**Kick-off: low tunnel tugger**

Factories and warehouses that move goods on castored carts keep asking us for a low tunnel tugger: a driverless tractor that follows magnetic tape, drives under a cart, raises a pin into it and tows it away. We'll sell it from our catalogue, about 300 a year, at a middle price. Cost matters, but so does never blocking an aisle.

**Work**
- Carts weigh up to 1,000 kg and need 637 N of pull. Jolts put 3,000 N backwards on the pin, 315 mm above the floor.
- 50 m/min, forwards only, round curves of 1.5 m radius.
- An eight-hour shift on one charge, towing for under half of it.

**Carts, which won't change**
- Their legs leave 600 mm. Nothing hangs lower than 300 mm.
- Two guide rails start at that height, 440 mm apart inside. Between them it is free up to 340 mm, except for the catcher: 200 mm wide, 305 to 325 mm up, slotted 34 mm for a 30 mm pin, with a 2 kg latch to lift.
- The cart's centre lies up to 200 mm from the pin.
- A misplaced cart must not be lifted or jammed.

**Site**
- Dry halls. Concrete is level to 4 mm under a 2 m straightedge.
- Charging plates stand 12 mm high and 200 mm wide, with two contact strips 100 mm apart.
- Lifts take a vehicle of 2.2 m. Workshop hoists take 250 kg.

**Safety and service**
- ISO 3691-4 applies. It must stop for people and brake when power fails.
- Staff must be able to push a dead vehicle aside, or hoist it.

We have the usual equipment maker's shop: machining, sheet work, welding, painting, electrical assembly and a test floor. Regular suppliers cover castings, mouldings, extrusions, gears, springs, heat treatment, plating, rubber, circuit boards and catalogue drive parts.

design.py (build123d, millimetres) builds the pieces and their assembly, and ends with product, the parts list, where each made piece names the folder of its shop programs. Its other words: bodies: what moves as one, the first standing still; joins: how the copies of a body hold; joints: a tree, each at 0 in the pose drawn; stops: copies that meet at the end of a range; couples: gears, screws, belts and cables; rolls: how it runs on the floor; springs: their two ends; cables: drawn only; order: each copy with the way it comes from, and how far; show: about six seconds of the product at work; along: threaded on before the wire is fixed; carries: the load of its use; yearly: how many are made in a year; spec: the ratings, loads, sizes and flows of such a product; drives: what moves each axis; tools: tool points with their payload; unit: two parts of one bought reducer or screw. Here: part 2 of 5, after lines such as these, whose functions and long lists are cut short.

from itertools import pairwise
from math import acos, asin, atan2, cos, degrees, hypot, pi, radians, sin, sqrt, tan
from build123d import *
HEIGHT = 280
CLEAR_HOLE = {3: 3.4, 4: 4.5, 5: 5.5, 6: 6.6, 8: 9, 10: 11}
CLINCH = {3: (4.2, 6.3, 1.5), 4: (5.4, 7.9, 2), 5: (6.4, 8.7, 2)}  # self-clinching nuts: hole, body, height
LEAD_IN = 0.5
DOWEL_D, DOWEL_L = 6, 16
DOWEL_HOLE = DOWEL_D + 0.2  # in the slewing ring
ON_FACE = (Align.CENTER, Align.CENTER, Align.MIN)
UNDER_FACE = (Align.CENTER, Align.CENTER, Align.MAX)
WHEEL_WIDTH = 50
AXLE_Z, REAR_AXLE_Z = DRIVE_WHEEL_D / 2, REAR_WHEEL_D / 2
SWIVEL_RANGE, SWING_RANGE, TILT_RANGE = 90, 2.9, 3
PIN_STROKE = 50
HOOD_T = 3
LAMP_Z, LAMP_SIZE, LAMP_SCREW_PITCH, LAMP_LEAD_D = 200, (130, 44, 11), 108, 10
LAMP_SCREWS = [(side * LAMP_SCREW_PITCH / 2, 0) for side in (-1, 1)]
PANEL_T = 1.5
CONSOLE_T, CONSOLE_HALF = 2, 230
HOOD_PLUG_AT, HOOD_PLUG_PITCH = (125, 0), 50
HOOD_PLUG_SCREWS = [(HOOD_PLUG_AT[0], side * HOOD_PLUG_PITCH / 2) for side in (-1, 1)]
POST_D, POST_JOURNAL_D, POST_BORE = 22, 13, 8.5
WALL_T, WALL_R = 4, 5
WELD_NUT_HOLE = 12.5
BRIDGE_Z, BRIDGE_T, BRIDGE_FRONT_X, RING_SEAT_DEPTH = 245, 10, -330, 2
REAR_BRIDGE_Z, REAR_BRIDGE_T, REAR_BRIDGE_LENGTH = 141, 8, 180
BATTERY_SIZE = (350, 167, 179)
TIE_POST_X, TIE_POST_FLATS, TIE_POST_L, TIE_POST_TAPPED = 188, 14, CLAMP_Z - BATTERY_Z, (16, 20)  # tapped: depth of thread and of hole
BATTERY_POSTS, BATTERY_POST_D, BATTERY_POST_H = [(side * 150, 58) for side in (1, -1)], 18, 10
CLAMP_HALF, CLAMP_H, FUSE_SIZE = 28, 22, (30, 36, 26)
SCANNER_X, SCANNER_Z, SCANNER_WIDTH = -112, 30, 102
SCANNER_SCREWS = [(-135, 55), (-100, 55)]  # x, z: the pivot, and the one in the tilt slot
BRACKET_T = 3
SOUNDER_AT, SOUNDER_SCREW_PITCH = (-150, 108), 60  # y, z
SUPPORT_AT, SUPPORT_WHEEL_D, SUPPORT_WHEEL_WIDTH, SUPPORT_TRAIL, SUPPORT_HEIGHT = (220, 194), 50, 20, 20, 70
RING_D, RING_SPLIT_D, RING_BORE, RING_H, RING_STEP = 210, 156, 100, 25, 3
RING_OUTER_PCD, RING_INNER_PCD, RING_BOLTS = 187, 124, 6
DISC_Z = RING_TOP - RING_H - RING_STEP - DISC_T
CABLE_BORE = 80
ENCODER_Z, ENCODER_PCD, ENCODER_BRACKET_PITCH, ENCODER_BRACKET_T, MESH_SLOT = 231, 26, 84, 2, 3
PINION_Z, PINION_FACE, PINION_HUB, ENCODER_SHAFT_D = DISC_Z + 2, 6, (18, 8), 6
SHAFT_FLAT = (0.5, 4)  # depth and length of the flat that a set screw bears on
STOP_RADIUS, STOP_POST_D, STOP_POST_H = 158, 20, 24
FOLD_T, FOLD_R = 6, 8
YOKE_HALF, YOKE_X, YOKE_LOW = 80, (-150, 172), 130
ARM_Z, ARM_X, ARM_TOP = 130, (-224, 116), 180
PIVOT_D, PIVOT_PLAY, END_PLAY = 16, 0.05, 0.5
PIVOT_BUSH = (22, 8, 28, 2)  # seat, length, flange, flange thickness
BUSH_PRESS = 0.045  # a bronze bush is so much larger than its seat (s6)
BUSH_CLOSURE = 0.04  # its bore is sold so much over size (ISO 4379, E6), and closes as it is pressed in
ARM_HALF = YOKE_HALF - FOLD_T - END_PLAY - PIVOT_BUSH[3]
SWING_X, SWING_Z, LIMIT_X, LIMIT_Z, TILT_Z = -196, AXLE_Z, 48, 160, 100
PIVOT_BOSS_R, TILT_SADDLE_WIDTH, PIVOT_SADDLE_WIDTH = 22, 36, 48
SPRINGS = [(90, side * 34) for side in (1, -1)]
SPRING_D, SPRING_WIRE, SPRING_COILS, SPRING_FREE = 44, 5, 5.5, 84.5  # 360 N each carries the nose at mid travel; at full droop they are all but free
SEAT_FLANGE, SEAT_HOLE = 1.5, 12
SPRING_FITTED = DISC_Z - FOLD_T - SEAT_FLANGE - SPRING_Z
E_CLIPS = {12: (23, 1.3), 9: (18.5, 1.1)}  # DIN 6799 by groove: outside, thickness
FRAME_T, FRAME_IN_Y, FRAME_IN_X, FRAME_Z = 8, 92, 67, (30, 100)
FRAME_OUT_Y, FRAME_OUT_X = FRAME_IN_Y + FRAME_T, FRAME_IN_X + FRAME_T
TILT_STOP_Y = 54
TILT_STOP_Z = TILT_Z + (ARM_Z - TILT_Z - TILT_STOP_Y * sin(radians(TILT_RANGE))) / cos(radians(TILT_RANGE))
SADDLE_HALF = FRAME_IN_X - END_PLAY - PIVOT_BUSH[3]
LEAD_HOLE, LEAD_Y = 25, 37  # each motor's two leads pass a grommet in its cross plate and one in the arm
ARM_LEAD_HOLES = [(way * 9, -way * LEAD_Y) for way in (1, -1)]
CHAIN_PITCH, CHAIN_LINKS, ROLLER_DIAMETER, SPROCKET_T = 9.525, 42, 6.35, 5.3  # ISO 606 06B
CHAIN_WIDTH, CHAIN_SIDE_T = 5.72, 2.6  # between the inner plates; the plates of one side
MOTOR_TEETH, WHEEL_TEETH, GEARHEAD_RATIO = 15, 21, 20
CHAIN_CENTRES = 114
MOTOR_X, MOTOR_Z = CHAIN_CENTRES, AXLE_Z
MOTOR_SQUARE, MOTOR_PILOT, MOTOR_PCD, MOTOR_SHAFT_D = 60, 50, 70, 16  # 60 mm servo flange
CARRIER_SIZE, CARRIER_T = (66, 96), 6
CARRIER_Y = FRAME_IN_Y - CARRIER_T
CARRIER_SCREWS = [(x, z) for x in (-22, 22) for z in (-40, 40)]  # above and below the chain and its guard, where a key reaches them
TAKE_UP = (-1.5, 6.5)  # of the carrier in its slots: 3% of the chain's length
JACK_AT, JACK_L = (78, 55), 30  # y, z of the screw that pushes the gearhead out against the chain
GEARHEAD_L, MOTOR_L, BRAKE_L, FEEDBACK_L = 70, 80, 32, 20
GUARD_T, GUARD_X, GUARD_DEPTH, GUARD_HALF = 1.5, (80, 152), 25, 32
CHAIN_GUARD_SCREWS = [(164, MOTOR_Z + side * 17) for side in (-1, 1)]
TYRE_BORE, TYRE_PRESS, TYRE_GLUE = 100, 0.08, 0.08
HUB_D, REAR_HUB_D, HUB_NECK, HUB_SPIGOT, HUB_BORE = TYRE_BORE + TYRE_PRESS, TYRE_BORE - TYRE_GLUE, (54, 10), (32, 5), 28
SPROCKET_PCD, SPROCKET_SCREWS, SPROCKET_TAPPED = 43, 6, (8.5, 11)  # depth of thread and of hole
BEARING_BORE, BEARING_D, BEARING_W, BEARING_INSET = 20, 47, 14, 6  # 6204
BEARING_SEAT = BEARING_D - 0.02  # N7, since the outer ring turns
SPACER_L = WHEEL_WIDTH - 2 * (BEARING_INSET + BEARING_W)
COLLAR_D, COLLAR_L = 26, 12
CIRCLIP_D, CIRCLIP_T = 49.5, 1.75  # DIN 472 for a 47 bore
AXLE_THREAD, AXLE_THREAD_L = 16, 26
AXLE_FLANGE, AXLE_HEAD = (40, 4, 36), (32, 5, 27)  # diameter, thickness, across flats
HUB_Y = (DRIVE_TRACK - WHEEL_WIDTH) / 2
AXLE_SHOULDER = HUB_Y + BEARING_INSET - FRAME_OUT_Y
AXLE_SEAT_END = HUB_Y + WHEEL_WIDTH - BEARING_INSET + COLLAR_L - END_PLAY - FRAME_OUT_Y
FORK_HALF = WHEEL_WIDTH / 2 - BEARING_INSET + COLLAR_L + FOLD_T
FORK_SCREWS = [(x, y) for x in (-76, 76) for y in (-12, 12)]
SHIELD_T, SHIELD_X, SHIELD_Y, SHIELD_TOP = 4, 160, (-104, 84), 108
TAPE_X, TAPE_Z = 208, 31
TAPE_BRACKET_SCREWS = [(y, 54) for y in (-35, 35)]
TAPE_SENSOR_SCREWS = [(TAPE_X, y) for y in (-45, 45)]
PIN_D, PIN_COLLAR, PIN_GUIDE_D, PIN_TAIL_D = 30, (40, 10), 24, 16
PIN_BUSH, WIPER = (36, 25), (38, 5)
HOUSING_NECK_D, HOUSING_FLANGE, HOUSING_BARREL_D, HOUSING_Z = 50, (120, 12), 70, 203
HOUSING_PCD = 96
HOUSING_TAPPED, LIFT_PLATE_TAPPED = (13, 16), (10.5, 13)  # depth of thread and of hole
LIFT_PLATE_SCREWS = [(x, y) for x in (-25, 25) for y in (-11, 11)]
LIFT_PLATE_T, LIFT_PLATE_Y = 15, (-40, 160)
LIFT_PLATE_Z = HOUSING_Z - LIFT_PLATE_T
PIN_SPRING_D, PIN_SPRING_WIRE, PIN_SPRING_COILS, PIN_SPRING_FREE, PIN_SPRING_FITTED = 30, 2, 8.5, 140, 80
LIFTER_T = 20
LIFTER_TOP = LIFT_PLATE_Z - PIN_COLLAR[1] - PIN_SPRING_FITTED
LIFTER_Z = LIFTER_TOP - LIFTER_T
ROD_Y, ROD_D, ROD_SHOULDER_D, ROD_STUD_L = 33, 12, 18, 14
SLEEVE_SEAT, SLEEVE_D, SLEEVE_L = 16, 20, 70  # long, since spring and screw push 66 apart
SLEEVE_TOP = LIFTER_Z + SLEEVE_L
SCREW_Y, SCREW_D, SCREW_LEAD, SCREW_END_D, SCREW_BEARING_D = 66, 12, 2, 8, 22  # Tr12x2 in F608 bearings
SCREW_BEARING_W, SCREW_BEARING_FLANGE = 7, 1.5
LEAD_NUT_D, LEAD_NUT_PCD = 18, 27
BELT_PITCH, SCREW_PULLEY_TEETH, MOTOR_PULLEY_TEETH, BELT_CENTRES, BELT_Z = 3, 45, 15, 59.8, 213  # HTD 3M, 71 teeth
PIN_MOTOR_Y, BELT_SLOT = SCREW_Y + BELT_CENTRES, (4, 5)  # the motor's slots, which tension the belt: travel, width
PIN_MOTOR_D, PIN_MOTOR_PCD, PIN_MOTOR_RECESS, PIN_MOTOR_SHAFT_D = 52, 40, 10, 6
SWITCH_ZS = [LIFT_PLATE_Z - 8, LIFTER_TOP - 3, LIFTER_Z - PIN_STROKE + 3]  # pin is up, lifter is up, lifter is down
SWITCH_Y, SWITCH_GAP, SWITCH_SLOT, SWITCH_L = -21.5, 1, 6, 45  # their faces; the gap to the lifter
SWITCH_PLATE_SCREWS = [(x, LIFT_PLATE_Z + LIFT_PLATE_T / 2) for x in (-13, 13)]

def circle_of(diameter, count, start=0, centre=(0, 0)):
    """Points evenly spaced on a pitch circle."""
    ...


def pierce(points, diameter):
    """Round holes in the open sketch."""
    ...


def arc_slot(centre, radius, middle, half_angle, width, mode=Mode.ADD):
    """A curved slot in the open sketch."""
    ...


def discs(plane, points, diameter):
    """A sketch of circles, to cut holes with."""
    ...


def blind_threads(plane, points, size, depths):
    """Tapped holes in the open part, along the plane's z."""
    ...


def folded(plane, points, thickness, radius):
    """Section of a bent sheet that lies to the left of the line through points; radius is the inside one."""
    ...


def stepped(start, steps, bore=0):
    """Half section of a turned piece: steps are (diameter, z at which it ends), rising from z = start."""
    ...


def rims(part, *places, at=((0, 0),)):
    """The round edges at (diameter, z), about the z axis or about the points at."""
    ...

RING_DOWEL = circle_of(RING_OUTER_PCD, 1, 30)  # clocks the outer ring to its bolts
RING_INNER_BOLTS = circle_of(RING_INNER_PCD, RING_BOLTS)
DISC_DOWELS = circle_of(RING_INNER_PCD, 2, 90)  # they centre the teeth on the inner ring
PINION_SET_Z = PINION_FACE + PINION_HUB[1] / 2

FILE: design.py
def make_yoke():
    """Its cheeks clear the motors, and reach down behind the rear one to the arm's pivot."""
    with BuildPart() as yoke:
        (back, front), foot, heel, toe = YOKE_X, SWING_Z - PIVOT_BOSS_R, SWING_X - PIVOT_BOSS_R, SWING_X + PIVOT_BOSS_R
        line = [(YOKE_HALF, foot), (YOKE_HALF, DISC_Z), (-YOKE_HALF, DISC_Z), (-YOKE_HALF, foot)]
        extrude(folded(Plane.YZ.offset(heel), line, FOLD_T, FOLD_R), amount=front - heel)
        with BuildSketch(Plane.XZ) as side:
            fold = DISC_Z - FOLD_T - FOLD_R - 2
            Polygon((back, DISC_Z), (back, fold), (heel, YOKE_LOW), (heel, foot), (toe, foot), (toe + 8, YOKE_LOW - 18), (back + 10, YOKE_LOW),
                    (LIMIT_X + 32, YOKE_LOW), (front, fold - 24), (front, DISC_Z), align=None)
            fillet(side.vertices().filter_by_position(Axis.Y, foot, fold - 1), 12)
            pierce([(SWING_X, SWING_Z)], PIVOT_D)
            ahead, up, play = LIMIT_X - SWING_X, LIMIT_Z - SWING_Z, 0.5
            half = SWING_RANGE - degrees((play + PIVOT_PLAY / 2) / hypot(ahead, up))
            arc_slot((SWING_X, SWING_Z), hypot(ahead, up), degrees(atan2(up, ahead)), half, PIVOT_D + 2 * play, Mode.SUBTRACT)
        extrude(amount=YOKE_HALF, both=True, mode=Mode.INTERSECT)
        for points, diameter in (([(0, 0)], CABLE_BORE), ([*RING_INNER_BOLTS, (STOP_RADIUS, 0)], CLEAR_HOLE[8]), (SPRINGS, SEAT_HOLE)):
            extrude(discs(Plane.XY.offset(DISC_Z), points, diameter), amount=-FOLD_T, mode=Mode.SUBTRACT)
    return yoke.part


def make_swing_arm():
    with BuildPart() as arm:
        line = [(-ARM_HALF, ARM_TOP), (-ARM_HALF, ARM_Z), (ARM_HALF, ARM_Z), (ARM_HALF, ARM_TOP)]
        extrude(folded(Plane.YZ.offset(ARM_X[0]), line, FOLD_T, FOLD_R), amount=ARM_X[1] - ARM_X[0])
        with BuildSketch(Plane.XZ) as side:
            Polygon((ARM_X[0], ARM_Z), (ARM_X[1], ARM_Z), (ARM_X[1], ARM_TOP), (-FRAME_OUT_X, ARM_TOP), (ARM_X[0], ARM_TOP - 15), align=None)
            fillet(side.vertices().filter_by_position(Axis.Y, LIMIT_Z, ARM_TOP), 6)
            pierce([(LIMIT_X, LIMIT_Z)], PIVOT_D)
        extrude(amount=ARM_HALF, both=True, mode=Mode.INTERSECT)
        for points, diameter in ((ARM_LEAD_HOLES, LEAD_HOLE), (SPRINGS, SEAT_HOLE)):
            extrude(discs(Plane.XY.offset(ARM_Z), points, diameter), amount=FOLD_T, mode=Mode.SUBTRACT)
    return arm.part


def saddle(half, pivot_z, width):
    """A U that is welded under the arm, with two bush seats along x."""
    with BuildPart() as strap:
        low = pivot_z - 19
        extrude(folded(Plane.XZ, [(half, low), (half, ARM_Z), (-half, ARM_Z), (-half, low)], FOLD_T, FOLD_R), amount=width / 2, both=True)
        fillet(strap.edges().filter_by(Axis.X).group_by(Axis.Z)[0], 8)
        extrude(discs(Plane.YZ, [(0, pivot_z)], PIVOT_BUSH[0]), amount=half, both=True, mode=Mode.SUBTRACT)
    return strap.part


def make_tilt_saddle():
    return saddle(SADDLE_HALF, TILT_Z, TILT_SADDLE_WIDTH)


def make_pivot_saddle():
    return saddle(ARM_HALF, SWING_Z, PIVOT_SADDLE_WIDTH)


CLIP_GROOVE = E_CLIPS[12][1] + 0.05


def pivot_pin(half_grip):
    """A pin with an E-clip at each end, half_grip from its middle."""
    diameter, groove, end = PIVOT_D - PIVOT_PLAY, half_grip + CLIP_GROOVE, half_grip + 4.5
    with BuildPart() as pin:
        revolve(stepped(-end, [(diameter, -groove), (12, -half_grip), (diameter, half_grip), (12, groove), (diameter, end)]), Axis.Z)
        chamfer(rims(pin, (diameter, end), (diameter, -end)), 1)
    return pin.part


SWING_GRIP, TILT_GRIP = YOKE_HALF + END_PLAY, FRAME_OUT_X + END_PLAY


def make_swing_pin():
    return pivot_pin(SWING_GRIP)


def make_tilt_pin():
    return pivot_pin(TILT_GRIP)


def make_spring_seat():
    with BuildPart() as seat:
        guide, stub, top = SPRING_D - 2 * SPRING_WIRE - 1, SEAT_HOLE - 0.4, SEAT_FLANGE + 14
        revolve(stepped(-5, [(stub, 0), (SPRING_D, SEAT_FLANGE), (guide, top)]), Axis.Z)
        chamfer(rims(seat, (guide, top)), 2)
        chamfer(rims(seat, (stub, -5)), LEAD_IN)
    return seat.part


def make_suspension_spring():
    with BuildPart() as spring:
        revolve(stepped(0, [(SPRING_D, SPRING_FITTED)], SPRING_D - 2 * SPRING_WIRE), Axis.Z)
    return spring.part


def make_stop_post():
    with BuildPart() as post:
        revolve(stepped(0, [(STOP_POST_D, STOP_POST_H)], POST_BORE), Axis.Z)
        chamfer(rims(post, (STOP_POST_D, 0), (STOP_POST_D, STOP_POST_H)), LEAD_IN)
    return post.part


# ======== Drive frame and wheels

MOTOR_SCREWS = circle_of(MOTOR_PCD, 4, 45)


def make_motor_plate():
    """Carries one wheel's axle and, in slots that tension the chain, its gearmotor's carrier."""
    with BuildPart() as plate:
        with BuildSketch(Plane.XZ):
            back, front, travel = -FRAME_OUT_X - 3, CHAIN_GUARD_SCREWS[0][0] + 10, TAKE_UP[1] - TAKE_UP[0]
            with Locations((back, MOTOR_Z)):
                RectangleRounded(front - back, CARRIER_SIZE[1] + 4, 5, align=(Align.MIN, Align.CENTER))
            pierce([(0, AXLE_Z)], BEARING_BORE)
            pierce(CHAIN_GUARD_SCREWS, 4)
            with Locations((MOTOR_X + sum(TAKE_UP) / 2, MOTOR_Z)):
                RectangleRounded(MOTOR_SQUARE + 2 + travel, MOTOR_SQUARE + 2, 6, mode=Mode.SUBTRACT)
                with Locations(*CARRIER_SCREWS):
                    SlotCenterToCenter(travel, CLEAR_HOLE[6], mode=Mode.SUBTRACT)
        extrude(amount=FRAME_T, dir=(0, 1, 0))
    return plate.part


def make_motor_carrier():
    """z = 0 bears on the gearhead's flange."""
    with BuildPart() as carrier:
        with BuildSketch():
            RectangleRounded(*CARRIER_SIZE, 4)
            pierce([(0, 0)], MOTOR_PILOT + 0.3)
            pierce(MOTOR_SCREWS, CLEAR_HOLE[6])
            pierce(CARRIER_SCREWS, 6)
        extrude(amount=CARRIER_T)
    return carrier.part


def make_cross_plate():
    """Its two top corners stop the tilt against the swing arm."""
    with BuildPart() as plate:
        with BuildSketch(Plane.YZ):
            half = [(FRAME_IN_Y, FRAME_Z[0]), (FRAME_IN_Y, FRAME_Z[1]), (TILT_STOP_Y + 16, FRAME_Z[1]), (TILT_STOP_Y, TILT_STOP_Z)]
            Polygon(*half, *[(-y, z) for y, z in reversed(half)], align=None)
            pierce([(0, TILT_Z)], PIVOT_D)
            pierce([JACK_AT], 6)
            pierce([(-LEAD_Y, MOTOR_Z)], LEAD_HOLE)
        extrude(amount=FRAME_T)
    return plate.part


def make_stub_axle():
    """z = 0 bears on the motor plate."""
    with BuildPart() as axle:
        flange_d, flange_t, flats = AXLE_FLANGE
        spigot = END_PLAY - FRAME_T
        inner, outer = spigot - AXLE_THREAD_L, AXLE_SEAT_END + AXLE_THREAD_L
        revolve(stepped(inner, [(AXLE_THREAD, spigot), (BEARING_BORE - 0.03, 0), (flange_d, flange_t),
                                (COLLAR_D, AXLE_SHOULDER), (BEARING_BORE, AXLE_SEAT_END), (AXLE_THREAD, outer)]), Axis.Z)
        chamfer(rims(axle, (AXLE_THREAD, inner), (AXLE_THREAD, outer)), 1.5)
        chamfer(rims(axle, (BEARING_BORE - 0.03, spigot), (BEARING_BORE, AXLE_SEAT_END)), LEAD_IN)
        Box(flange_d, flats, 400, mode=Mode.INTERSECT)
    return axle.part


CIRCLIP_Z = WHEEL_WIDTH - BEARING_INSET


def hub_bore(start):
    """Half section of the room for two 6204 bearings and their circlip."""
    return stepped(start, [(HUB_BORE, BEARING_INSET - 1.5), (40, BEARING_INSET), (BEARING_SEAT, CIRCLIP_Z),
                           (CIRCLIP_D, CIRCLIP_Z + CIRCLIP_T + 0.1), (BEARING_SEAT, WHEEL_WIDTH)])


SPROCKET_HOLES = circle_of(SPROCKET_PCD, SPROCKET_SCREWS, 30)


def make_drive_hub():
    """z = 0 is the tyre's inner face; the tyre's seat is knurled, and the sprocket sits on the spigot."""
    with BuildPart() as hub:
        neck, start = -HUB_NECK[1], -HUB_NECK[1] - HUB_SPIGOT[1]
        revolve(stepped(start, [(HUB_SPIGOT[0] - 0.04, neck), (HUB_NECK[0], 0), (HUB_D, WHEEL_WIDTH)]), Axis.Z)
        revolve(hub_bore(start), Axis.Z, mode=Mode.SUBTRACT)
        chamfer(rims(hub, (HUB_D, 0), (HUB_D, WHEEL_WIDTH), (BEARING_SEAT, WHEEL_WIDTH)), 1)
        chamfer(rims(hub, (HUB_SPIGOT[0] - 0.04, start)), LEAD_IN)
        blind_threads(Plane.XY.offset(neck), SPROCKET_HOLES, 5, SPROCKET_TAPPED)
    return hub.part


def make_rear_hub():
    with BuildPart() as hub:
        revolve(stepped(0, [(REAR_HUB_D, WHEEL_WIDTH)]), Axis.Z)
        revolve(hub_bore(0), Axis.Z, mode=Mode.SUBTRACT)
        chamfer(rims(hub, (REAR_HUB_D, 0), (REAR_HUB_D, WHEEL_WIDTH), (BEARING_SEAT, WHEEL_WIDTH)), 1)
    return hub.part


def sleeve(outside, bore, length):
    with BuildPart() as ring:
        revolve(stepped(0, [(outside, length)], bore), Axis.Z)
        chamfer(rims(ring, (outside, 0), (outside, length)), 0.3)
    return ring.part


def make_inner_spacer():
    return sleeve(COLLAR_D, BEARING_BORE + 0.2, SPACER_L)


def make_outer_spacer():
    return sleeve(BEARING_D - 0.2, 41, SPACER_L)


def make_axle_collar():
    return sleeve(COLLAR_D, BEARING_BORE + 0.2, COLLAR_L)


def make_chain_guard():
    """z = 0 is the motor's height, y = 0 the motor plate's face."""
    with BuildPart() as guard:
        back, front = GUARD_X
        line = [(back, GUARD_DEPTH), (front, GUARD_DEPTH), (front, 0), (CHAIN_GUARD_SCREWS[0][0] + 8, 0)]
        extrude(folded(Plane.XY, line, GUARD_T, GUARD_T), amount=GUARD_HALF - 4, both=True)
        line = [(5, GUARD_HALF), (GUARD_DEPTH, GUARD_HALF), (GUARD_DEPTH, -GUARD_HALF), (5, -GUARD_HALF)]
        extrude(folded(Plane.YZ.offset(back), line, GUARD_T, GUARD_T), amount=front - back - 6)
        holes = [(x, z - MOTOR_Z) for x, z in CHAIN_GUARD_SCREWS]
        extrude(discs(Plane.XZ, holes, CLEAR_HOLE[4]), amount=GUARD_T, both=True, mode=Mode.SUBTRACT)
    return guard.part


def make_motor_shield():
    """Mild steel under and ahead of the front motor and its brake: it keeps their stray field from the tape sensor."""
    with BuildPart() as shield:
        right, left = SHIELD_Y
        line = [(FRAME_OUT_X, FRAME_Z[0]), (SHIELD_X, FRAME_Z[0]), (SHIELD_X, SHIELD_TOP)]
        extrude(folded(Plane.XZ.offset(-left), line, SHIELD_T, WALL_R), amount=left - right)
        with BuildSketch():  # room for the other motor plate's end
            Polygon((FRAME_OUT_X, right), (FRAME_OUT_X + 18, right), (FRAME_OUT_X, right + 18), align=None)
        extrude(amount=SHIELD_TOP, mode=Mode.SUBTRACT)
        extrude(discs(Plane.YZ.offset(SHIELD_X), TAPE_BRACKET_SCREWS, 5), amount=-SHIELD_T, mode=Mode.SUBTRACT)
    return shield.part


def make_tape_bracket():
    """Aluminium, so that the tape's field passes through it."""
    with BuildPart() as bracket:
        line = [(SHIELD_X, 64), (SHIELD_X, TAPE_Z - BRACKET_T), (TAPE_X + 15, TAPE_Z - BRACKET_T)]
        extrude(folded(Plane.XZ, line, BRACKET_T, 4), amount=58, both=True)
        extrude(discs(Plane.YZ.offset(SHIELD_X), TAPE_BRACKET_SCREWS, CLEAR_HOLE[5]), amount=BRACKET_T, mode=Mode.SUBTRACT)
        extrude(discs(Plane.XY.offset(TAPE_Z), TAPE_SENSOR_SCREWS, CLEAR_HOLE[4]), amount=-BRACKET_T, mode=Mode.SUBTRACT)
    return bracket.part


def make_fork_cheek():
    """Half of a rear wheel's fork; z = 0 is the axle's height."""
    with BuildPart() as cheek:
        top, half = REAR_BRIDGE_Z - REAR_AXLE_Z, REAR_BRIDGE_LENGTH / 2
        line = [(FORK_HALF, -22), (FORK_HALF, top), (1, top)]
        extrude(folded(Plane.YZ, line, FOLD_T, FOLD_R), amount=half, both=True)
        with BuildSketch(Plane.XZ) as side:
            Polygon((half, top), (half, top - 42), (22, -22), (-22, -22), (-half, top - 42), (-half, top), align=None)
            fillet(side.vertices().filter_by_position(Axis.Y, -22, top - 42), 12)
            pierce([(0, 0)], BEARING_BORE + 0.2)
        extrude(amount=FORK_HALF, both=True, mode=Mode.INTERSECT)
        extrude(discs(Plane.XY.offset(top), FORK_SCREWS, CLEAR_HOLE[8]), amount=-FOLD_T, mode=Mode.SUBTRACT)
    return cheek.part


REAR_SHANK = 2 * FORK_HALF - END_PLAY


def make_rear_axle():
    """z = 0 is the underside of its head."""
    with BuildPart() as axle:
        head_d, head_t, flats = AXLE_HEAD
        end = REAR_SHANK + AXLE_THREAD_L
        revolve(stepped(-head_t, [(head_d, 0), (BEARING_BORE, REAR_SHANK), (AXLE_THREAD, end)]), Axis.Z)
        chamfer(rims(axle, (AXLE_THREAD, end)), 1.5)
        chamfer(rims(axle, (head_d, -head_t), (BEARING_BORE, REAR_SHANK)), LEAD_IN)
        Box(head_d, flats, 400, mode=Mode.INTERSECT)
    return axle.part


# ======== Tow pin module, built about the pin's axis at its true height

PIN_TOP = HEIGHT + PIN_STROKE
PIN_END = LIFTER_Z - 5
ROD_CLIP_Z = LIFTER_Z - PIN_STROKE
ROD_END = ROD_CLIP_Z - 4
ROD_FLATS_Z, ROD_FLATS, ROD_RELIEF = LIFT_PLATE_Z - 30, (16, 12), 3  # spanner flats: across, length
PIN_BODY_D, PIN_ROOT_D, PIN_ROOT_Z = PIN_D - 0.05, PIN_D + 0.2, LIFT_PLATE_Z + 8  # the root is left as turned


def make_tow_pin():
    with BuildPart() as pin:
        body, tail = PIN_BODY_D, PIN_TAIL_D - 0.2
        revolve(stepped(PIN_END, [(tail, LIFTER_Z - CLIP_GROOVE), (12, LIFTER_Z), (tail, LIFTER_TOP + PIN_STROKE),
                                  (PIN_GUIDE_D, LIFT_PLATE_Z - PIN_COLLAR[1]), (PIN_COLLAR[0], LIFT_PLATE_Z), (PIN_ROOT_D, PIN_ROOT_Z), (body, PIN_TOP)]), Axis.Z)
        chamfer(rims(pin, (body, PIN_TOP)), 3)
        fillet(rims(pin, (PIN_ROOT_D, LIFT_PLATE_Z), (PIN_GUIDE_D, LIFT_PLATE_Z - PIN_COLLAR[1])), 0.8)
        chamfer(rims(pin, (tail, PIN_END)), 1)
    return pin.part


HOUSING_BOLTS = circle_of(HOUSING_PCD, 4, 45)


def make_pin_housing():
    with BuildPart() as housing:
        flange_d, flange_t = HOUSING_FLANGE
        revolve(stepped(HOUSING_Z, [(HOUSING_BARREL_D, BRIDGE_Z - flange_t), (flange_d, BRIDGE_Z), (HOUSING_NECK_D, HEIGHT)]), Axis.Z)
        revolve(stepped(HOUSING_Z, [(PIN_BUSH[0], HEIGHT - WIPER[1]), (WIPER[0], HEIGHT)]), Axis.Z, mode=Mode.SUBTRACT)
        chamfer(rims(housing, (HOUSING_NECK_D, HEIGHT), (flange_d, BRIDGE_Z), (flange_d, BRIDGE_Z - flange_t), (HOUSING_BARREL_D, HOUSING_Z)), 1)
        chamfer(rims(housing, (WIPER[0], HEIGHT), (PIN_BUSH[0], HOUSING_Z)), LEAD_IN)
        extrude(discs(Plane.XY.offset(BRIDGE_Z), HOUSING_BOLTS, 10), amount=-flange_t, mode=Mode.SUBTRACT)
        blind_threads(Plane.XY.offset(HOUSING_Z), LIFT_PLATE_SCREWS, 6, HOUSING_TAPPED)
    return housing.part


PIN_MOTOR_SCREWS = circle_of(PIN_MOTOR_PCD, 4, 45, (0, PIN_MOTOR_Y))
PIN_MOTOR_PILOT, PIN_ROOM = 18, PIN_D + 2
PIN_MOTOR_HOLE, PIN_MOTOR_ROOM = (diameter + BELT_SLOT[0] + 1 for diameter in (PIN_MOTOR_PILOT, PIN_MOTOR_D))
SCREW_BEARING_SEAT = SCREW_BEARING_D - 0.01
LIFT_PLATE_END = Plane((0, LIFT_PLATE_Y[0], 0), (-1, 0, 0), (0, 1, 0))
LIFT_PLATE_END_HOLES = [(x, z - LIFT_PLATE_Z) for x, z in SWITCH_PLATE_SCREWS]


def make_lift_plate():
    """Underside at z = 0."""
    with BuildPart() as plate:
        with BuildSketch():
            with Locations((0, LIFT_PLATE_Y[0])):
                RectangleRounded(HOUSING_BARREL_D, LIFT_PLATE_Y[1] - LIFT_PLATE_Y[0], 10, align=(Align.CENTER, Align.MIN))
            pierce([(0, 0)], PIN_ROOM)
            pierce(LIFT_PLATE_SCREWS, CLEAR_HOLE[6])
            pierce([(0, ROD_Y)], 10)
            pierce([(0, SCREW_Y)], SCREW_BEARING_SEAT)
            pierce([(0, PIN_MOTOR_Y)], PIN_MOTOR_HOLE)
            with Locations(*PIN_MOTOR_SCREWS):
                SlotCenterToCenter(*BELT_SLOT, rotation=90, mode=Mode.SUBTRACT)
        extrude(amount=LIFT_PLATE_T)
        extrude(discs(Plane.XY, [(0, PIN_MOTOR_Y)], PIN_MOTOR_ROOM), amount=PIN_MOTOR_RECESS, mode=Mode.SUBTRACT)
        chamfer(rims(plate, (SCREW_BEARING_SEAT, 0), (SCREW_BEARING_SEAT, LIFT_PLATE_T), at=[(0, SCREW_Y)]), LEAD_IN)
        blind_threads(LIFT_PLATE_END, LIFT_PLATE_END_HOLES, 5, LIFT_PLATE_TAPPED)
    return plate.part


LEAD_NUT_SCREWS = circle_of(LEAD_NUT_PCD, 2, 0, (0, SCREW_Y))


def make_lifter():
    with BuildPart() as lifter:
        with BuildSketch():
            near, far = SWITCH_Y + SWITCH_GAP, SCREW_Y + 18
            with Locations((0, near)):
                RectangleRounded(40, far - near, 8, align=(Align.CENTER, Align.MIN))
            pierce([(0, 0)], PIN_TAIL_D)
            pierce([(0, ROD_Y)], SLEEVE_SEAT)
            pierce([(0, SCREW_Y)], LEAD_NUT_D)
            pierce(LEAD_NUT_SCREWS, 4)
        extrude(amount=LIFTER_T)
    return lifter.part


def make_guide_sleeve():
    """Pressed into the lifter as far as its shoulder."""
    with BuildPart() as guide:
        seat = SLEEVE_SEAT + BUSH_PRESS
        revolve(stepped(0, [(seat, LIFTER_T), (SLEEVE_D, SLEEVE_L)], ROD_D), Axis.Z)
        chamfer(rims(guide, (seat, 0), (SLEEVE_D, SLEEVE_L), (ROD_D, 0), (ROD_D, SLEEVE_L)), LEAD_IN)
    return guide.part


def make_guide_rod():
    """Its shoulder stops the lifter at the top, its clip at the bottom."""
    with BuildPart() as rod:
        slide, top = ROD_D - 0.08, LIFT_PLATE_Z + ROD_STUD_L
        revolve(stepped(ROD_END, [(slide, ROD_CLIP_Z - E_CLIPS[9][1] - 0.05), (9, ROD_CLIP_Z), (slide, SLEEVE_TOP), (ROD_SHOULDER_D, LIFT_PLATE_Z),
                                  (7.7, LIFT_PLATE_Z + ROD_RELIEF), (10, top)]), Axis.Z)
        chamfer(rims(rod, (slide, ROD_END), (10, top)), 1)
        with Locations((0, 0, ROD_FLATS_Z)):
            with GridLocations(ROD_SHOULDER_D + ROD_FLATS[0], 0, 2, 1):
                Box(ROD_SHOULDER_D, ROD_SHOULDER_D, ROD_FLATS[1], mode=Mode.SUBTRACT)
    return rod.part


def make_screw_spacer():
    """Between the inner rings of the lead screw's bearings."""
    return sleeve(10.5, SCREW_END_D + 0.1, LIFT_PLATE_T - 2 * (SCREW_BEARING_W - SCREW_BEARING_FLANGE))


def make_pin_spring():
    with BuildPart() as spring:
        revolve(stepped(0, [(PIN_SPRING_D, PIN_SPRING_FITTED)], PIN_SPRING_D - 2 * PIN_SPRING_WIRE), Axis.Z)
    return spring.part


def make_switch_plate():
    """Its slots set where each switch trips."""
    with BuildPart() as plate:
        with BuildSketch(Plane.XZ):
            with Locations((0, HOUSING_Z)):
                RectangleRounded(44, HOUSING_Z - SWITCH_ZS[-1] + 11, 4, align=(Align.CENTER, Align.MAX))
            pierce(SWITCH_PLATE_SCREWS, CLEAR_HOLE[5])
            with Locations(*[(0, z) for z in SWITCH_ZS]):
                SlotCenterToCenter(SWITCH_SLOT, 8.4, rotation=90, mode=Mode.SUBTRACT)
        extrude(amount=BRACKET_T)
    return plate.part


# ======== Standard parts

CAP_HEADS = {3: (5.5, 2.5), 4: (7, 3), 5: (8.5, 4), 6: (10, 5), 8: (13, 6), 10: (16, 8)}  # ISO 4762: head, key
BUTTON_HEADS = {3: (5.7, 2), 4: (7.6, 2.5), 5: (9.5, 3), 6: (10.5, 4), 8: (14, 5)}  # ISO 7380: head, key
HEXAGONS = {3: 5.5, 4: 7, 6: 10, 8: 13, 10: 17, 12: 18, 16: 24}  # across flats


def hexagon(z, across_flats):
    with BuildSketch(Plane.XY.offset(z)) as sketch:
        RegularPolygon(across_flats / 2, 6, major_radius=False)
    return sketch.sketch


def make_cap_screw(d, length):
    head, key = CAP_HEADS[d]
    with BuildPart() as screw:
        revolve(stepped(-length, [(d, 0), (head, d)]), Axis.Z)
        chamfer(rims(screw, (head, d), (d, -length)), d / 15)
        extrude(hexagon(d, key), amount=-0.55 * d, mode=Mode.SUBTRACT)
    return screw.part


def make_button_screw(d, length):
    head, key = BUTTON_HEADS[d]
    height = 0.55 * d
    with BuildPart() as screw:
        with BuildSketch(Plane.XZ):
            with BuildLine():
                Polyline((0.7 * key, height), (0, height), (0, -length), (d / 2, -length), (d / 2, 0), (head / 2, 0), (head / 2, 0.15 * height))
                RadiusArc((head / 2, 0.15 * height), (0.7 * key, height), -0.6 * head)
            make_face()
        revolve(axis=Axis.Z)
        extrude(hexagon(height, key), amount=-0.6 * height, mode=Mode.SUBTRACT)
    return screw.part


def make_hexagon_screw(d, length):
    with BuildPart() as screw:
        extrude(hexagon(0, HEXAGONS[d]), amount=2 * d / 3)
        Cylinder(d / 2, length, align=UNDER_FACE)
        chamfer(rims(screw, (d, -length)), d / 10)
    return screw.part


def make_dowel():
    with BuildPart() as dowel:
        Cylinder(DOWEL_D / 2, DOWEL_L, align=ON_FACE)
        chamfer(dowel.edges().filter_by(GeomType.CIRCLE), DOWEL_D / 10)
    return dowel.part


def make_set_screw(d, length):
    with BuildPart() as screw:
        Cylinder(d / 2, length, align=UNDER_FACE)
        chamfer(rims(screw, (d, -length)), 0.12 * d)
        extrude(hexagon(0, d / 2), amount=-0.5 * d, mode=Mode.SUBTRACT)
    return screw.part


def make_nut(d, height, insert=0, across_flats=None):
    """With insert: the height of a locknut's nylon collar."""
    across_flats = across_flats or HEXAGONS[d]
    with BuildPart() as nut:
        extrude(hexagon(0, across_flats), amount=height)
        if insert:
            Cylinder(0.45 * across_flats, height + insert, align=ON_FACE)
        Cylinder(d / 2, height + insert, align=ON_FACE, mode=Mode.SUBTRACT)
    return nut.part


def make_clinch_nut(d):
    """The body stands on z = 0, the shank points down into the sheet."""
    hole, body, height = CLINCH[d]
    with BuildPart() as nut:
        revolve(stepped(-0.9, [(hole, 0), (body, height)], d), Axis.Z)
    return nut.part


def make_weld_nut():
    """DIN 929 M10; its collar points down into the sheet's hole."""
    with BuildPart() as nut:
        add(make_nut(10, 7))
        revolve(stepped(-1, [(WELD_NUT_HOLE - 0.1, 0)], 10), Axis.Z)
    return nut.part


def make_ring(outside, bore, length):
    """Washers, spacers, plain bushes and bearing rings."""
    with BuildPart() as ring:
        revolve(stepped(0, [(outside, length)], bore), Axis.Z)
    return ring.part


def make_flanged_ring(outside, length, flange_d, flange_t, bore):
    """The flange stands on z = 0, the body points down."""
    with BuildPart() as ring:
        revolve(stepped(flange_t - length, [(outside, 0), (flange_d, flange_t)], bore), Axis.Z)
    return ring.part


def make_pivot_bush():
    seat, length, flange_d, flange_t = PIVOT_BUSH
    bore = PIVOT_D + BUSH_CLOSURE
    with BuildPart() as bush:
        add(make_flanged_ring(seat + BUSH_PRESS, length, flange_d, flange_t, bore))
        chamfer(rims(bush, (seat + BUSH_PRESS, flange_t - length), (bore, flange_t - length), (bore, flange_t), (flange_d, flange_t)), LEAD_IN)
    return bush.part


def make_e_clip(groove):
    outside, thickness = E_CLIPS[groove]
    with BuildPart() as clip:
        with BuildSketch():
            Circle(outside / 2)
            pierce([(0, 0)], groove)
            Polygon((0, 0.42 * groove), (0, -0.42 * groove), (outside / 2, -0.42 * groove), (outside / 2, 0.42 * groove), align=None, mode=Mode.SUBTRACT)
        extrude(amount=thickness)
    return clip.part


def make_circlip():
    with BuildPart() as clip:
        with BuildSketch():
            Circle(CIRCLIP_D / 2)
            pierce([(0, 0)], 41)
            Rectangle(CIRCLIP_D, 12, align=(Align.MIN, Align.CENTER), mode=Mode.SUBTRACT)
        extrude(amount=CIRCLIP_T)
    return clip.part


def make_stud(d, length):
    with BuildPart() as stud:
        Cylinder(d / 2, length, align=ON_FACE)
    return stud.part


def make_grommet(hole, grip, bore):
    with BuildPart() as grommet:
        revolve(stepped(-2, [(hole + 4, 0), (hole, grip), (hole + 4, grip + 2)], bore), Axis.Z)
    return grommet.part


def make_edge_guard():
    """A U strip with a spring core, pushed onto the battery clamp's edge at z = 0."""
    with BuildPart() as guard:
        with BuildSketch(Plane.YZ):
            with Locations((0, -3)):
                RectangleRounded(BRACKET_T + 4, 10, 1.5)
            Rectangle(BRACKET_T, 10, align=(Align.CENTER, Align.MAX), mode=Mode.SUBTRACT)
        extrude(amount=TIE_POST_X, both=True)
    return guard.part


def make_post_boot():
    """It is pushed over a battery's post; the cable leaves to -y."""
    with BuildPart() as boot:
        revolve(stepped(0, [(BATTERY_POST_D + 4.4, BATTERY_POST_H + 6)]), Axis.Z)
        fillet(rims(boot, (BATTERY_POST_D + 4.4, BATTERY_POST_H + 6)), 2)
        Cylinder(BATTERY_POST_D / 2 - 0.3, BATTERY_POST_H + 3, align=ON_FACE, mode=Mode.SUBTRACT)
        extrude(discs(Plane.XZ, [(0, 7)], 11), amount=BATTERY_POST_D, mode=Mode.SUBTRACT)
    return boot.part


def make_foam_pad(size):
    """Drawn at its free thickness, under its glued face; the batteries squeeze it by a third."""
    with BuildPart() as pad:
        Box(*size, align=UNDER_FACE)
    return pad.part


# ======== Bought drive parts

def make_tyre(diameter):
    with BuildPart() as tyre:
        revolve(stepped(0, [(diameter, WHEEL_WIDTH)], TYRE_BORE), Axis.Z)
        fillet(rims(tyre, (diameter, 0), (diameter, WHEEL_WIDTH)), 5)
    return tyre.part


SUPPORT_AXLE = (-SUPPORT_TRAIL, 0, SUPPORT_WHEEL_D / 2 - SUPPORT_HEIGHT)
SUPPORT_STEM_L = 15


def make_support_castor():
    """Stem and upper race of a swivel castor, whose parts share a frame: z = 0 bears on the shelf."""
    with BuildPart() as stem:
        revolve(stepped(-13.5, [(16, -12.05), (10, -9), (34, -4), (10, SUPPORT_STEM_L)]), Axis.Z)
        extrude(hexagon(0, HEXAGONS[10]), amount=-4)
    return stem.part


def make_support_fork():
    with BuildPart() as fork:
        x, _, z = SUPPORT_AXLE
        with BuildSketch(Plane.XZ) as side:
            Polygon((18, -9.05), (-18, -9.05), (x - 8, z - 8), (x + 8, z - 8), (18, -18), align=None)
            fillet(side.vertices().group_by(Axis.Y)[0], 5)
        extrude(amount=SUPPORT_WHEEL_WIDTH / 2 + 2.6, both=True)
        with Locations((0, 0, -12)):
            Box(SUPPORT_HEIGHT, SUPPORT_WHEEL_WIDTH + 0.2, SUPPORT_HEIGHT, align=UNDER_FACE, mode=Mode.SUBTRACT)
        Cylinder(5.05, 12, align=UNDER_FACE, mode=Mode.SUBTRACT)
        extrude(discs(Plane.XZ, [(x, z)], 6), amount=SUPPORT_WHEEL_WIDTH / 2 + 4, both=True)
    return fork.part


def make_support_wheel():
    with BuildPart() as wheel:
        revolve(stepped(-SUPPORT_WHEEL_WIDTH / 2, [(SUPPORT_WHEEL_D, SUPPORT_WHEEL_WIDTH / 2)], 6.1), Axis.Z)
        fillet(rims(wheel, *[(SUPPORT_WHEEL_D, side * SUPPORT_WHEEL_WIDTH / 2) for side in (-1, 1)]), 3)
    return wheel.part


RING_THREAD = 16


def make_slewing_outer():
    """z = 0 bears on the bridge."""
    with BuildPart() as ring:
        revolve(stepped(-RING_H, [(RING_D, 0)], RING_SPLIT_D), Axis.Z)
        with Locations((0, 0, -(RING_H + RING_STEP) / 2)):
            Torus(RING_SPLIT_D / 2, 5.05, mode=Mode.SUBTRACT)
        chamfer(rims(ring, (RING_D, 0), (RING_D, -RING_H)), LEAD_IN)
        extrude(discs(Plane.XY, circle_of(RING_OUTER_PCD, RING_BOLTS), 8), amount=-RING_THREAD - 3, mode=Mode.SUBTRACT)
        extrude(discs(Plane.XY, RING_DOWEL, DOWEL_HOLE), amount=-10, mode=Mode.SUBTRACT)
        with Locations(Location((0, RING_D / 2 - 1, -RING_H / 2), (-90, 0, 0))):  # grease nipple
            Cylinder(3, 10, align=ON_FACE)
    return ring.part


def make_slewing_inner():
    """With its row of balls; z = 0 bears on the swivel disc."""
    with BuildPart() as ring:
        revolve(stepped(0, [(RING_SPLIT_D - 0.1, RING_H)], RING_BORE), Axis.Z)
        with Locations((0, 0, (RING_H + RING_STEP) / 2)):
            Torus(RING_SPLIT_D / 2, 5)
        extrude(discs(Plane.XY, RING_INNER_BOLTS, 8), amount=RING_THREAD + 3, mode=Mode.SUBTRACT)
        extrude(discs(Plane.XY, DISC_DOWELS, DOWEL_HOLE), amount=10, mode=Mode.SUBTRACT)
    return ring.part


def motor_square(z, corner):
    with BuildSketch(Plane.XY.offset(z)) as sketch:
        RectangleRounded(MOTOR_SQUARE, MOTOR_SQUARE, corner)
    return sketch.sketch


MOTOR_FACE = -GEARHEAD_L
BRAKE_FACE = MOTOR_FACE - MOTOR_L
FEEDBACK_FACE = BRAKE_FACE - BRAKE_L
MOTOR_SHAFT_L, KEY_Z, KEY_SIZE = 33, 15, (5, 5, 14)
CLAMP_SCREW_AT = (10.5, -3, MOTOR_FACE + 9)
OUTLET_H = 3

def make_gearhead():
    """The gearmotor's parts share a frame: z = 0 is the flange, the shaft points to +z, -y is up."""
    with BuildPart() as case:
        extrude(motor_square(0, 2), amount=-16)
        extrude(motor_square(MOTOR_FACE, 4), amount=14)
        revolve(stepped(MOTOR_FACE, [(MOTOR_SQUARE - 1, 0), (MOTOR_PILOT, 3)]), Axis.Z)
        revolve(stepped(MOTOR_FACE, [(MOTOR_PILOT, MOTOR_FACE + 3), (33, MOTOR_FACE + 14.1), (24.05, MOTOR_FACE + 24), (13, MOTOR_FACE + 26), (47, -16), (20.05, 3)]), Axis.Z, mode=Mode.SUBTRACT)
        extrude(discs(Plane.XY.offset(MOTOR_FACE), MOTOR_SCREWS, 5), amount=12, mode=Mode.SUBTRACT)
        extrude(discs(Plane.XY, MOTOR_SCREWS, 6), amount=-13, mode=Mode.SUBTRACT)
        extrude(discs(Plane.XZ, [CLAMP_SCREW_AT[::2]], 8), amount=MOTOR_SQUARE, mode=Mode.SUBTRACT)  # for the clamp screw's key
    return case.part


def make_gearhead_output():
    with BuildPart() as output:
        revolve(stepped(MOTOR_FACE + 26.1, [(46, -16.1), (20, 3), (MOTOR_SHAFT_D, MOTOR_SHAFT_L)]), Axis.Z)
        revolve(stepped(MOTOR_FACE, [(12.5, MOTOR_FACE + 41)]), Axis.Z, mode=Mode.SUBTRACT)
        chamfer(rims(output, (MOTOR_SHAFT_D, MOTOR_SHAFT_L)), LEAD_IN)
        with Locations((0, 3 - MOTOR_SHAFT_D / 2, KEY_Z)):
            Box(*KEY_SIZE, align=(Align.CENTER, Align.MAX, Align.MIN), mode=Mode.SUBTRACT)
    return output.part


def make_gearhead_input():
    """The sun pinion, whose clamping hub grips the motor's shaft."""
    with BuildPart() as hub:
        revolve(stepped(MOTOR_FACE + 4, [(32, MOTOR_FACE + 14), (24, MOTOR_FACE + 23.9), (12, MOTOR_FACE + 40)]), Axis.Z)
        revolve(stepped(MOTOR_FACE, [(12, MOTOR_FACE + 21)]), Axis.Z, mode=Mode.SUBTRACT)
        with Locations((0, 0, MOTOR_FACE)):
            Box(20, 1, 21, align=(Align.MIN, Align.CENTER, Align.MIN), mode=Mode.SUBTRACT)
        for start, diameter in ((-9, 4), (0, CLEAR_HOLE[4]), (-CLAMP_SCREW_AT[1], 7.5)):
            extrude(discs(Plane.XZ.offset(start), [CLAMP_SCREW_AT[::2]], diameter), amount=30, mode=Mode.SUBTRACT)
    return hub.part


MOTOR_FLANGE_T = 7


def make_motor_stator():
    with BuildPart() as stator:
        extrude(motor_square(MOTOR_FACE, 4), amount=-MOTOR_L)
        revolve(stepped(MOTOR_FACE, [(MOTOR_PILOT - 0.05, MOTOR_FACE + 2.5)]), Axis.Z)
        revolve(stepped(BRAKE_FACE, [(12.05, BRAKE_FACE + 12), (33, MOTOR_FACE - 12), (12.05, MOTOR_FACE + 3)]), Axis.Z, mode=Mode.SUBTRACT)
        extrude(discs(Plane.XY.offset(MOTOR_FACE), MOTOR_SCREWS, CLEAR_HOLE[5]), amount=-MOTOR_FLANGE_T, mode=Mode.SUBTRACT)
        extrude(discs(Plane.XY.offset(BRAKE_FACE), MOTOR_SCREWS, 13), amount=MOTOR_L - MOTOR_FLANGE_T, mode=Mode.SUBTRACT)
        with BuildSketch(Plane.YZ.offset(-MOTOR_SQUARE / 2)):  # the potted outlet of its two leads, which end in the plugs on the bridge
            with Locations((0, -CARRIER_Y - LEAD_Y)):
                SlotOverall(26, 14, rotation=90)
        extrude(amount=-OUTLET_H)
    return stator.part


def make_motor_rotor():
    with BuildPart() as rotor:
        revolve(stepped(FEEDBACK_FACE - 12, [(6, FEEDBACK_FACE), (12, BRAKE_FACE - 8), (46, BRAKE_FACE - 4), (12, BRAKE_FACE + 12.1),
                                             (32, MOTOR_FACE - 12.1), (12, MOTOR_FACE + 20)]), Axis.Z)
    return rotor.part


def make_motor_brake():
    with BuildPart() as brake:
        revolve(stepped(FEEDBACK_FACE, [(57, BRAKE_FACE)]), Axis.Z)
        revolve(stepped(FEEDBACK_FACE, [(13, BRAKE_FACE - 8.2), (48, BRAKE_FACE - 3.8), (13, BRAKE_FACE)]), Axis.Z, mode=Mode.SUBTRACT)
    return brake.part


def make_motor_encoder():
    with BuildPart() as encoder:
        revolve(stepped(FEEDBACK_FACE - FEEDBACK_L, [(52, FEEDBACK_FACE)]), Axis.Z)
        fillet(rims(encoder, (52, FEEDBACK_FACE - FEEDBACK_L)), 3)
        revolve(stepped(FEEDBACK_FACE - 13, [(7, FEEDBACK_FACE)]), Axis.Z, mode=Mode.SUBTRACT)
    return encoder.part


def make_shaft_key():
    with BuildPart() as key:
        with Locations((0, 3 - MOTOR_SHAFT_D / 2, KEY_Z)):
            Box(*KEY_SIZE, align=(Align.CENTER, Align.MAX, Align.MIN))
    return key.part


def pitch_radius(teeth):
    return CHAIN_PITCH / 2 / sin(pi / teeth)


def sprocket_outline(teeth):
    with BuildSketch() as sketch:
        Circle(pitch_radius(teeth) + 2.2)
        with PolarLocations(pitch_radius(teeth), teeth):
            Circle(ROLLER_DIAMETER / 2 + 0.1, mode=Mode.SUBTRACT)
            Polygon((-1.4, -2.9), (3, -4.9), (3, 4.9), (-1.4, 2.9), align=None, mode=Mode.SUBTRACT)
    return sketch.sketch


CHAIN_Y = HUB_Y - HUB_NECK[1] - SPROCKET_T / 2
SPROCKET_HUB = (32, 9)


def make_wheel_sprocket():
    with BuildPart() as sprocket:
        with BuildSketch():
            add(sprocket_outline(WHEEL_TEETH))
            pierce([(0, 0)], HUB_SPIGOT[0])
            pierce(SPROCKET_HOLES, CLEAR_HOLE[5])
        extrude(amount=SPROCKET_T / 2, both=True)
    return sprocket.part


SPROCKET_SET_Z = -SPROCKET_T / 2 - SPROCKET_HUB[1] / 2


def make_motor_sprocket():
    with BuildPart() as sprocket:
        extrude(sprocket_outline(MOTOR_TEETH), amount=SPROCKET_T / 2, both=True)
        revolve(stepped(-SPROCKET_T / 2 - SPROCKET_HUB[1], [(SPROCKET_HUB[0], 0)]), Axis.Z)
        Cylinder(MOTOR_SHAFT_D / 2, 40, mode=Mode.SUBTRACT)
        Box(KEY_SIZE[0], MOTOR_SHAFT_D / 2 + 2.3, 40, align=(Align.CENTER, Align.MAX, Align.CENTER), mode=Mode.SUBTRACT)
        extrude(discs(Plane.XZ, [(0, SPROCKET_SET_Z)], 4), amount=SPROCKET_HUB[0], mode=Mode.SUBTRACT)
    return sprocket.part


def loop(small, large, centres, grow):
    """The region inside a belt or chain, with its large wheel at the origin and its small one on +x."""
    slant = asin((large - small) / centres)
    with BuildSketch() as sketch:
        with BuildLine():
            rear = CenterArc((0, 0), large + grow, 90 - degrees(slant), 180 + 2 * degrees(slant))
            front = CenterArc((centres, 0), small + grow, degrees(slant) - 90, 180 - 2 * degrees(slant))
            Line(rear @ 1, front @ 0)
            Line(front @ 1, rear @ 0)
        make_face()
    return sketch.sketch


def make_chain():  # the rollers that lie in the teeth are left out
    small, large = pitch_radius(MOTOR_TEETH), pitch_radius(WHEEL_TEETH)
    path = loop(small, large, CHAIN_CENTRES, 0).wire()
    pins = [path @ (k / CHAIN_LINKS) for k in range(CHAIN_LINKS)]
    free = [p for p in pins if hypot(p.X, p.Y) > large + 5.5 and hypot(p.X - CHAIN_CENTRES, p.Y) > small + 5.5]
    with BuildPart() as chain:
        for side in (-1, 1):
            with BuildSketch(Plane.XY.offset(side * CHAIN_WIDTH / 2)):
                add(loop(small, large, CHAIN_CENTRES, 3))
                add(loop(small, large, CHAIN_CENTRES, -3), mode=Mode.SUBTRACT)
                with Locations(*pins):
                    Circle(4.1)
            extrude(amount=side * CHAIN_SIDE_T)
        extrude(discs(Plane.XY, free, ROLLER_DIAMETER), amount=CHAIN_WIDTH / 2, both=True)
    return chain.part


def pulley_radius(teeth):
    return teeth * BELT_PITCH / 2 / pi - 0.38


PULLEY_HUB_Z = HOUSING_Z + SCREW_BEARING_FLANGE
PULLEY_SET_Z = PULLEY_HUB_Z + 4
PULLEY_TOP = BELT_Z + 10
SCREW_TOP = PULLEY_TOP + 11


def shaft_flat(diameter, z):
    """Cuts the flat for a set screw on +x of the open part; its ends keep the hub from sliding off."""
    with Locations((diameter / 2 - SHAFT_FLAT[0], 0, z)):
        Box(diameter, diameter, SHAFT_FLAT[1], align=(Align.MIN, Align.CENTER, Align.CENTER), mode=Mode.SUBTRACT)


def make_pulley(teeth, bore, hub_d, hub_z):
    """Built at its true height, with a set screw in its hub."""
    radius = pulley_radius(teeth)
    with BuildPart() as pulley:
        with BuildSketch(Plane.XY.offset(BELT_Z)):
            Circle(radius)
            with PolarLocations(radius - 0.3, teeth):
                Circle(0.9, mode=Mode.SUBTRACT)
        extrude(amount=10)
        revolve(stepped(hub_z, [(10.5, hub_z + 1), (hub_d, BELT_Z - 1), (2 * radius + 4, BELT_Z)]), Axis.Z)
        if teeth == MOTOR_PULLEY_TEETH:  # a second flange keeps the belt on
            revolve(stepped(BELT_Z + 10, [(2 * radius + 4, BELT_Z + 11)]), Axis.Z)
        Cylinder(bore / 2, BELT_Z + 11, align=ON_FACE, mode=Mode.SUBTRACT)
        extrude(discs(Plane.YZ, [(0, PULLEY_SET_Z)], 3), amount=hub_d, mode=Mode.SUBTRACT)
    return pulley.part


def make_belt():
    small, large = pulley_radius(MOTOR_PULLEY_TEETH), pulley_radius(SCREW_PULLEY_TEETH)
    with BuildPart() as belt:
        with BuildSketch():
            add(loop(small, large, BELT_CENTRES, 1.3))
            add(loop(small, large, BELT_CENTRES, 0), mode=Mode.SUBTRACT)
        extrude(amount=9)
    return belt.part


def make_lead_screw():
    """A locknut on its M8 end clamps pulley, bearings and spacer against its shoulder, and carries the lift's thrust."""
    with BuildPart() as screw:
        revolve(stepped(ROD_END + 2, [(SCREW_D - 0.1, LIFT_PLATE_Z - 4), (10.5, LIFT_PLATE_Z - SCREW_BEARING_FLANGE), (SCREW_END_D, SCREW_TOP)]), Axis.Z)
        chamfer(rims(screw, (SCREW_END_D, SCREW_TOP)), LEAD_IN)
        shaft_flat(SCREW_END_D, PULLEY_SET_Z)
    return screw.part


def make_lead_nut():
    with BuildPart() as nut:
        revolve(stepped(1 - LIFTER_T, [(LEAD_NUT_D - 0.05, 0), (36, 5)], SCREW_D), Axis.Z)
        extrude(discs(Plane.XY, circle_of(LEAD_NUT_PCD, 2), CLEAR_HOLE[4]), amount=5, mode=Mode.SUBTRACT)
    return nut.part


PIN_MOTOR_L = 95


def make_pin_motor():
    with BuildPart() as motor:
        bore = PIN_MOTOR_SHAFT_D + 0.05
        revolve(stepped(-PIN_MOTOR_L, [(PIN_MOTOR_D, 0), (PIN_MOTOR_PILOT, 3)]), Axis.Z)
        revolve(stepped(4 - PIN_MOTOR_L, [(bore, 10 - PIN_MOTOR_L), (31, -10), (bore, 3)]), Axis.Z, mode=Mode.SUBTRACT)
        extrude(discs(Plane.XY, circle_of(PIN_MOTOR_PCD, 4, 45), 4), amount=-8, mode=Mode.SUBTRACT)
    return motor.part


def make_pin_motor_rotor():
    with BuildPart() as rotor:
        face = LIFT_PLATE_Z + PIN_MOTOR_RECESS
        revolve(stepped(5 - PIN_MOTOR_L, [(PIN_MOTOR_SHAFT_D, 10.1 - PIN_MOTOR_L), (30, -10.1), (PIN_MOTOR_SHAFT_D, PULLEY_TOP - face)]), Axis.Z)
        shaft_flat(PIN_MOTOR_SHAFT_D, PULLEY_SET_Z - face)
    return rotor.part


ENCODER_H = 36


def make_steering_encoder():
    with BuildPart() as encoder:
        revolve(stepped(-ENCODER_BRACKET_T, [(12.8, 0), (36, ENCODER_H)]), Axis.Z)
        revolve(stepped(-ENCODER_BRACKET_T, [(ENCODER_SHAFT_D + 0.05, 12), (16, 16)]), Axis.Z, mode=Mode.SUBTRACT)
        extrude(discs(Plane.XY, circle_of(ENCODER_PCD, 3), 3), amount=7, mode=Mode.SUBTRACT)
    return encoder.part


def make_steering_encoder_shaft():
    with BuildPart() as shaft:
        revolve(stepped(PINION_Z - ENCODER_Z, [(ENCODER_SHAFT_D, 12.1), (15, 15.9)]), Axis.Z)
        shaft_flat(ENCODER_SHAFT_D, PINION_Z + PINION_SET_Z - ENCODER_Z)
    return shaft.part


# ======== Bought electrical parts

PANEL_STACK = PANEL_T + HOOD_T + CONSOLE_T


def make_operator(steps, edge=2):
    """A 22 mm panel device: steps give its shape above the panel's face."""
    with BuildPart() as operator:
        revolve(stepped(-18, [(22, 0), *steps]), Axis.Z)
        fillet(rims(operator, steps[-1]), edge)
    return operator.part


def make_mushroom(diameter, foot, rim, top):
    with BuildPart() as head:
        with BuildSketch(Plane.XZ):
            with BuildLine():
                Polyline((0, top), (0, foot), (10, foot), (10, rim), (diameter / 2, rim + 2), (diameter / 2, top - 4))
                TangentArc((0, top), (diameter / 2, top - 4), tangent=(1, 0))
            make_face()
        revolve(axis=Axis.Z)
    return head.part


def make_selector(bezel_h, grip):
    """A rotary switch with a bar or key to turn it by."""
    with BuildPart() as selector:
        add(make_operator([(28, bezel_h)]))
        with BuildSketch(Plane.XY.offset(bezel_h)):
            RectangleRounded(grip[0], grip[1], grip[1] / 2 - 0.2)
        extrude(amount=grip[2])
        fillet(selector.edges().group_by(Axis.Z)[-1], 1)
    return selector.part


def make_contact_block(size=(28, 34, 24)):
    """With the ring nut that clamps its operator; z = 0 bears on the back of the panel."""
    with BuildPart() as block:
        Cylinder(15, 12, align=ON_FACE)
        with Locations((0, 0, 12)):
            Box(*size, align=ON_FACE)
        Cylinder(11, 18, align=ON_FACE, mode=Mode.SUBTRACT)
    return block.part


def make_pendant_socket():
    with BuildPart() as socket:
        revolve(stepped(-18, [(12, 0), (20, 2), (16, 8)]), Axis.Z)
        revolve(stepped(1, [(11, 8)]), Axis.Z, mode=Mode.SUBTRACT)
    return socket.part


LAMP_SEAT = 5


def make_marker_lamp():
    length, width, height = LAMP_SIZE
    with BuildPart() as lamp:
        for z, inset in ((0, 0), (height / 2, 2), (height, 11)):
            with BuildSketch(Plane.XY.offset(z)):
                Ellipse(length / 2 - inset / 2, width / 2 - inset / 2)
        loft()
        extrude(discs(Plane.XY, LAMP_SCREWS, CLEAR_HOLE[4]), amount=height, mode=Mode.SUBTRACT)
        extrude(discs(Plane.XY.offset(LAMP_SEAT), LAMP_SCREWS, 8.5), amount=height, mode=Mode.SUBTRACT)
        Cylinder(LAMP_LEAD_D / 2 - 0.5, HOOD_T + 3, align=UNDER_FACE)
    return lamp.part


def make_hood_plug():
    with BuildPart() as plug:
        Box(30, HOOD_PLUG_PITCH + 14, 24, align=UNDER_FACE)
        extrude(discs(Plane.XY, [(0, y) for _, y in HOOD_PLUG_SCREWS], 4), amount=-9, mode=Mode.SUBTRACT)
    return plug.part


def make_scanner():
    with BuildPart() as scanner:
        with BuildSketch() as plan:
            Rectangle(106, SCANNER_WIDTH)
            fillet(plan.vertices().group_by(Axis.X)[-1], 34)
        extrude(amount=88)
        with BuildSketch(Plane.XZ):  # the optics' cone and cap
            Polygon((0, 88), (34, 88), (34, 96), (45, 132), (47, 132), (47, 144), (30, 146), (28, 152), (0, 152), align=None)
        revolve(axis=Axis.Z)
        for side in (-1, 1):
            holes = [(x - SCANNER_X, z - SCANNER_Z) for x, z in SCANNER_SCREWS]
            extrude(discs(Plane.XZ.offset(side * SCANNER_WIDTH / 2), holes, 5), amount=-side * 9, mode=Mode.SUBTRACT)
    return scanner.part


EAR_T = 3


def make_eared_case(size, pitch, screw, fins=0):
    """A device's case with a screw ear on each side along y."""
    with BuildPart() as case:
        with BuildSketch():
            RectangleRounded(min(size[0], 30), pitch + 14, 3)
            pierce([(0, side * pitch / 2) for side in (-1, 1)], CLEAR_HOLE[screw])
        extrude(amount=EAR_T)
        with BuildSketch():
            RectangleRounded(*size[:2], 4)
        extrude(amount=size[2])
        if fins:
            with Locations((0, 0, size[2])):
                with GridLocations(size[0] / (fins + 1), 0, fins, 1):
                    Box(5, size[1], 8, align=UNDER_FACE, mode=Mode.SUBTRACT)
    return case.part


def make_sounder():
    with BuildPart() as sounder:
        with BuildSketch():
            SlotCenterToCenter(SOUNDER_SCREW_PITCH, 14)
            pierce([(side * SOUNDER_SCREW_PITCH / 2, 0) for side in (-1, 1)], CLEAR_HOLE[4])
        extrude(amount=EAR_T)
        Cylinder(22, 24, align=ON_FACE)
        revolve(stepped(18, [(12, 24)]), Axis.Z, mode=Mode.SUBTRACT)
    return sounder.part


TAPE_SENSOR_SIZE = (30, 165, 25)


def make_tape_sensor():
    with BuildPart() as sensor:
        Box(*TAPE_SENSOR_SIZE, align=ON_FACE)
        fillet(sensor.edges().filter_by(Axis.Z), 3)
        extrude(discs(Plane.XY, [(0, y) for _, y in TAPE_SENSOR_SCREWS], CLEAR_HOLE[4]), amount=TAPE_SENSOR_SIZE[2], mode=Mode.SUBTRACT)
    return sensor.part


def make_battery():
    with BuildPart() as battery:
        Box(*BATTERY_SIZE, align=ON_FACE)
        fillet(battery.edges().filter_by(Axis.Z), 6)
        extrude(discs(Plane.XY.offset(BATTERY_SIZE[2]), BATTERY_POSTS, BATTERY_POST_D), amount=BATTERY_POST_H)
    return battery.part


def make_fuse():
    """In its insulating cover, clamped on the positive post."""
    with BuildPart() as fuse:
        Box(*FUSE_SIZE, align=ON_FACE)
        fillet(fuse.edges().filter_by(Axis.Z), 4)
        Cylinder(BATTERY_POST_D / 2, BATTERY_POST_H, align=ON_FACE, mode=Mode.SUBTRACT)
    return fuse.part
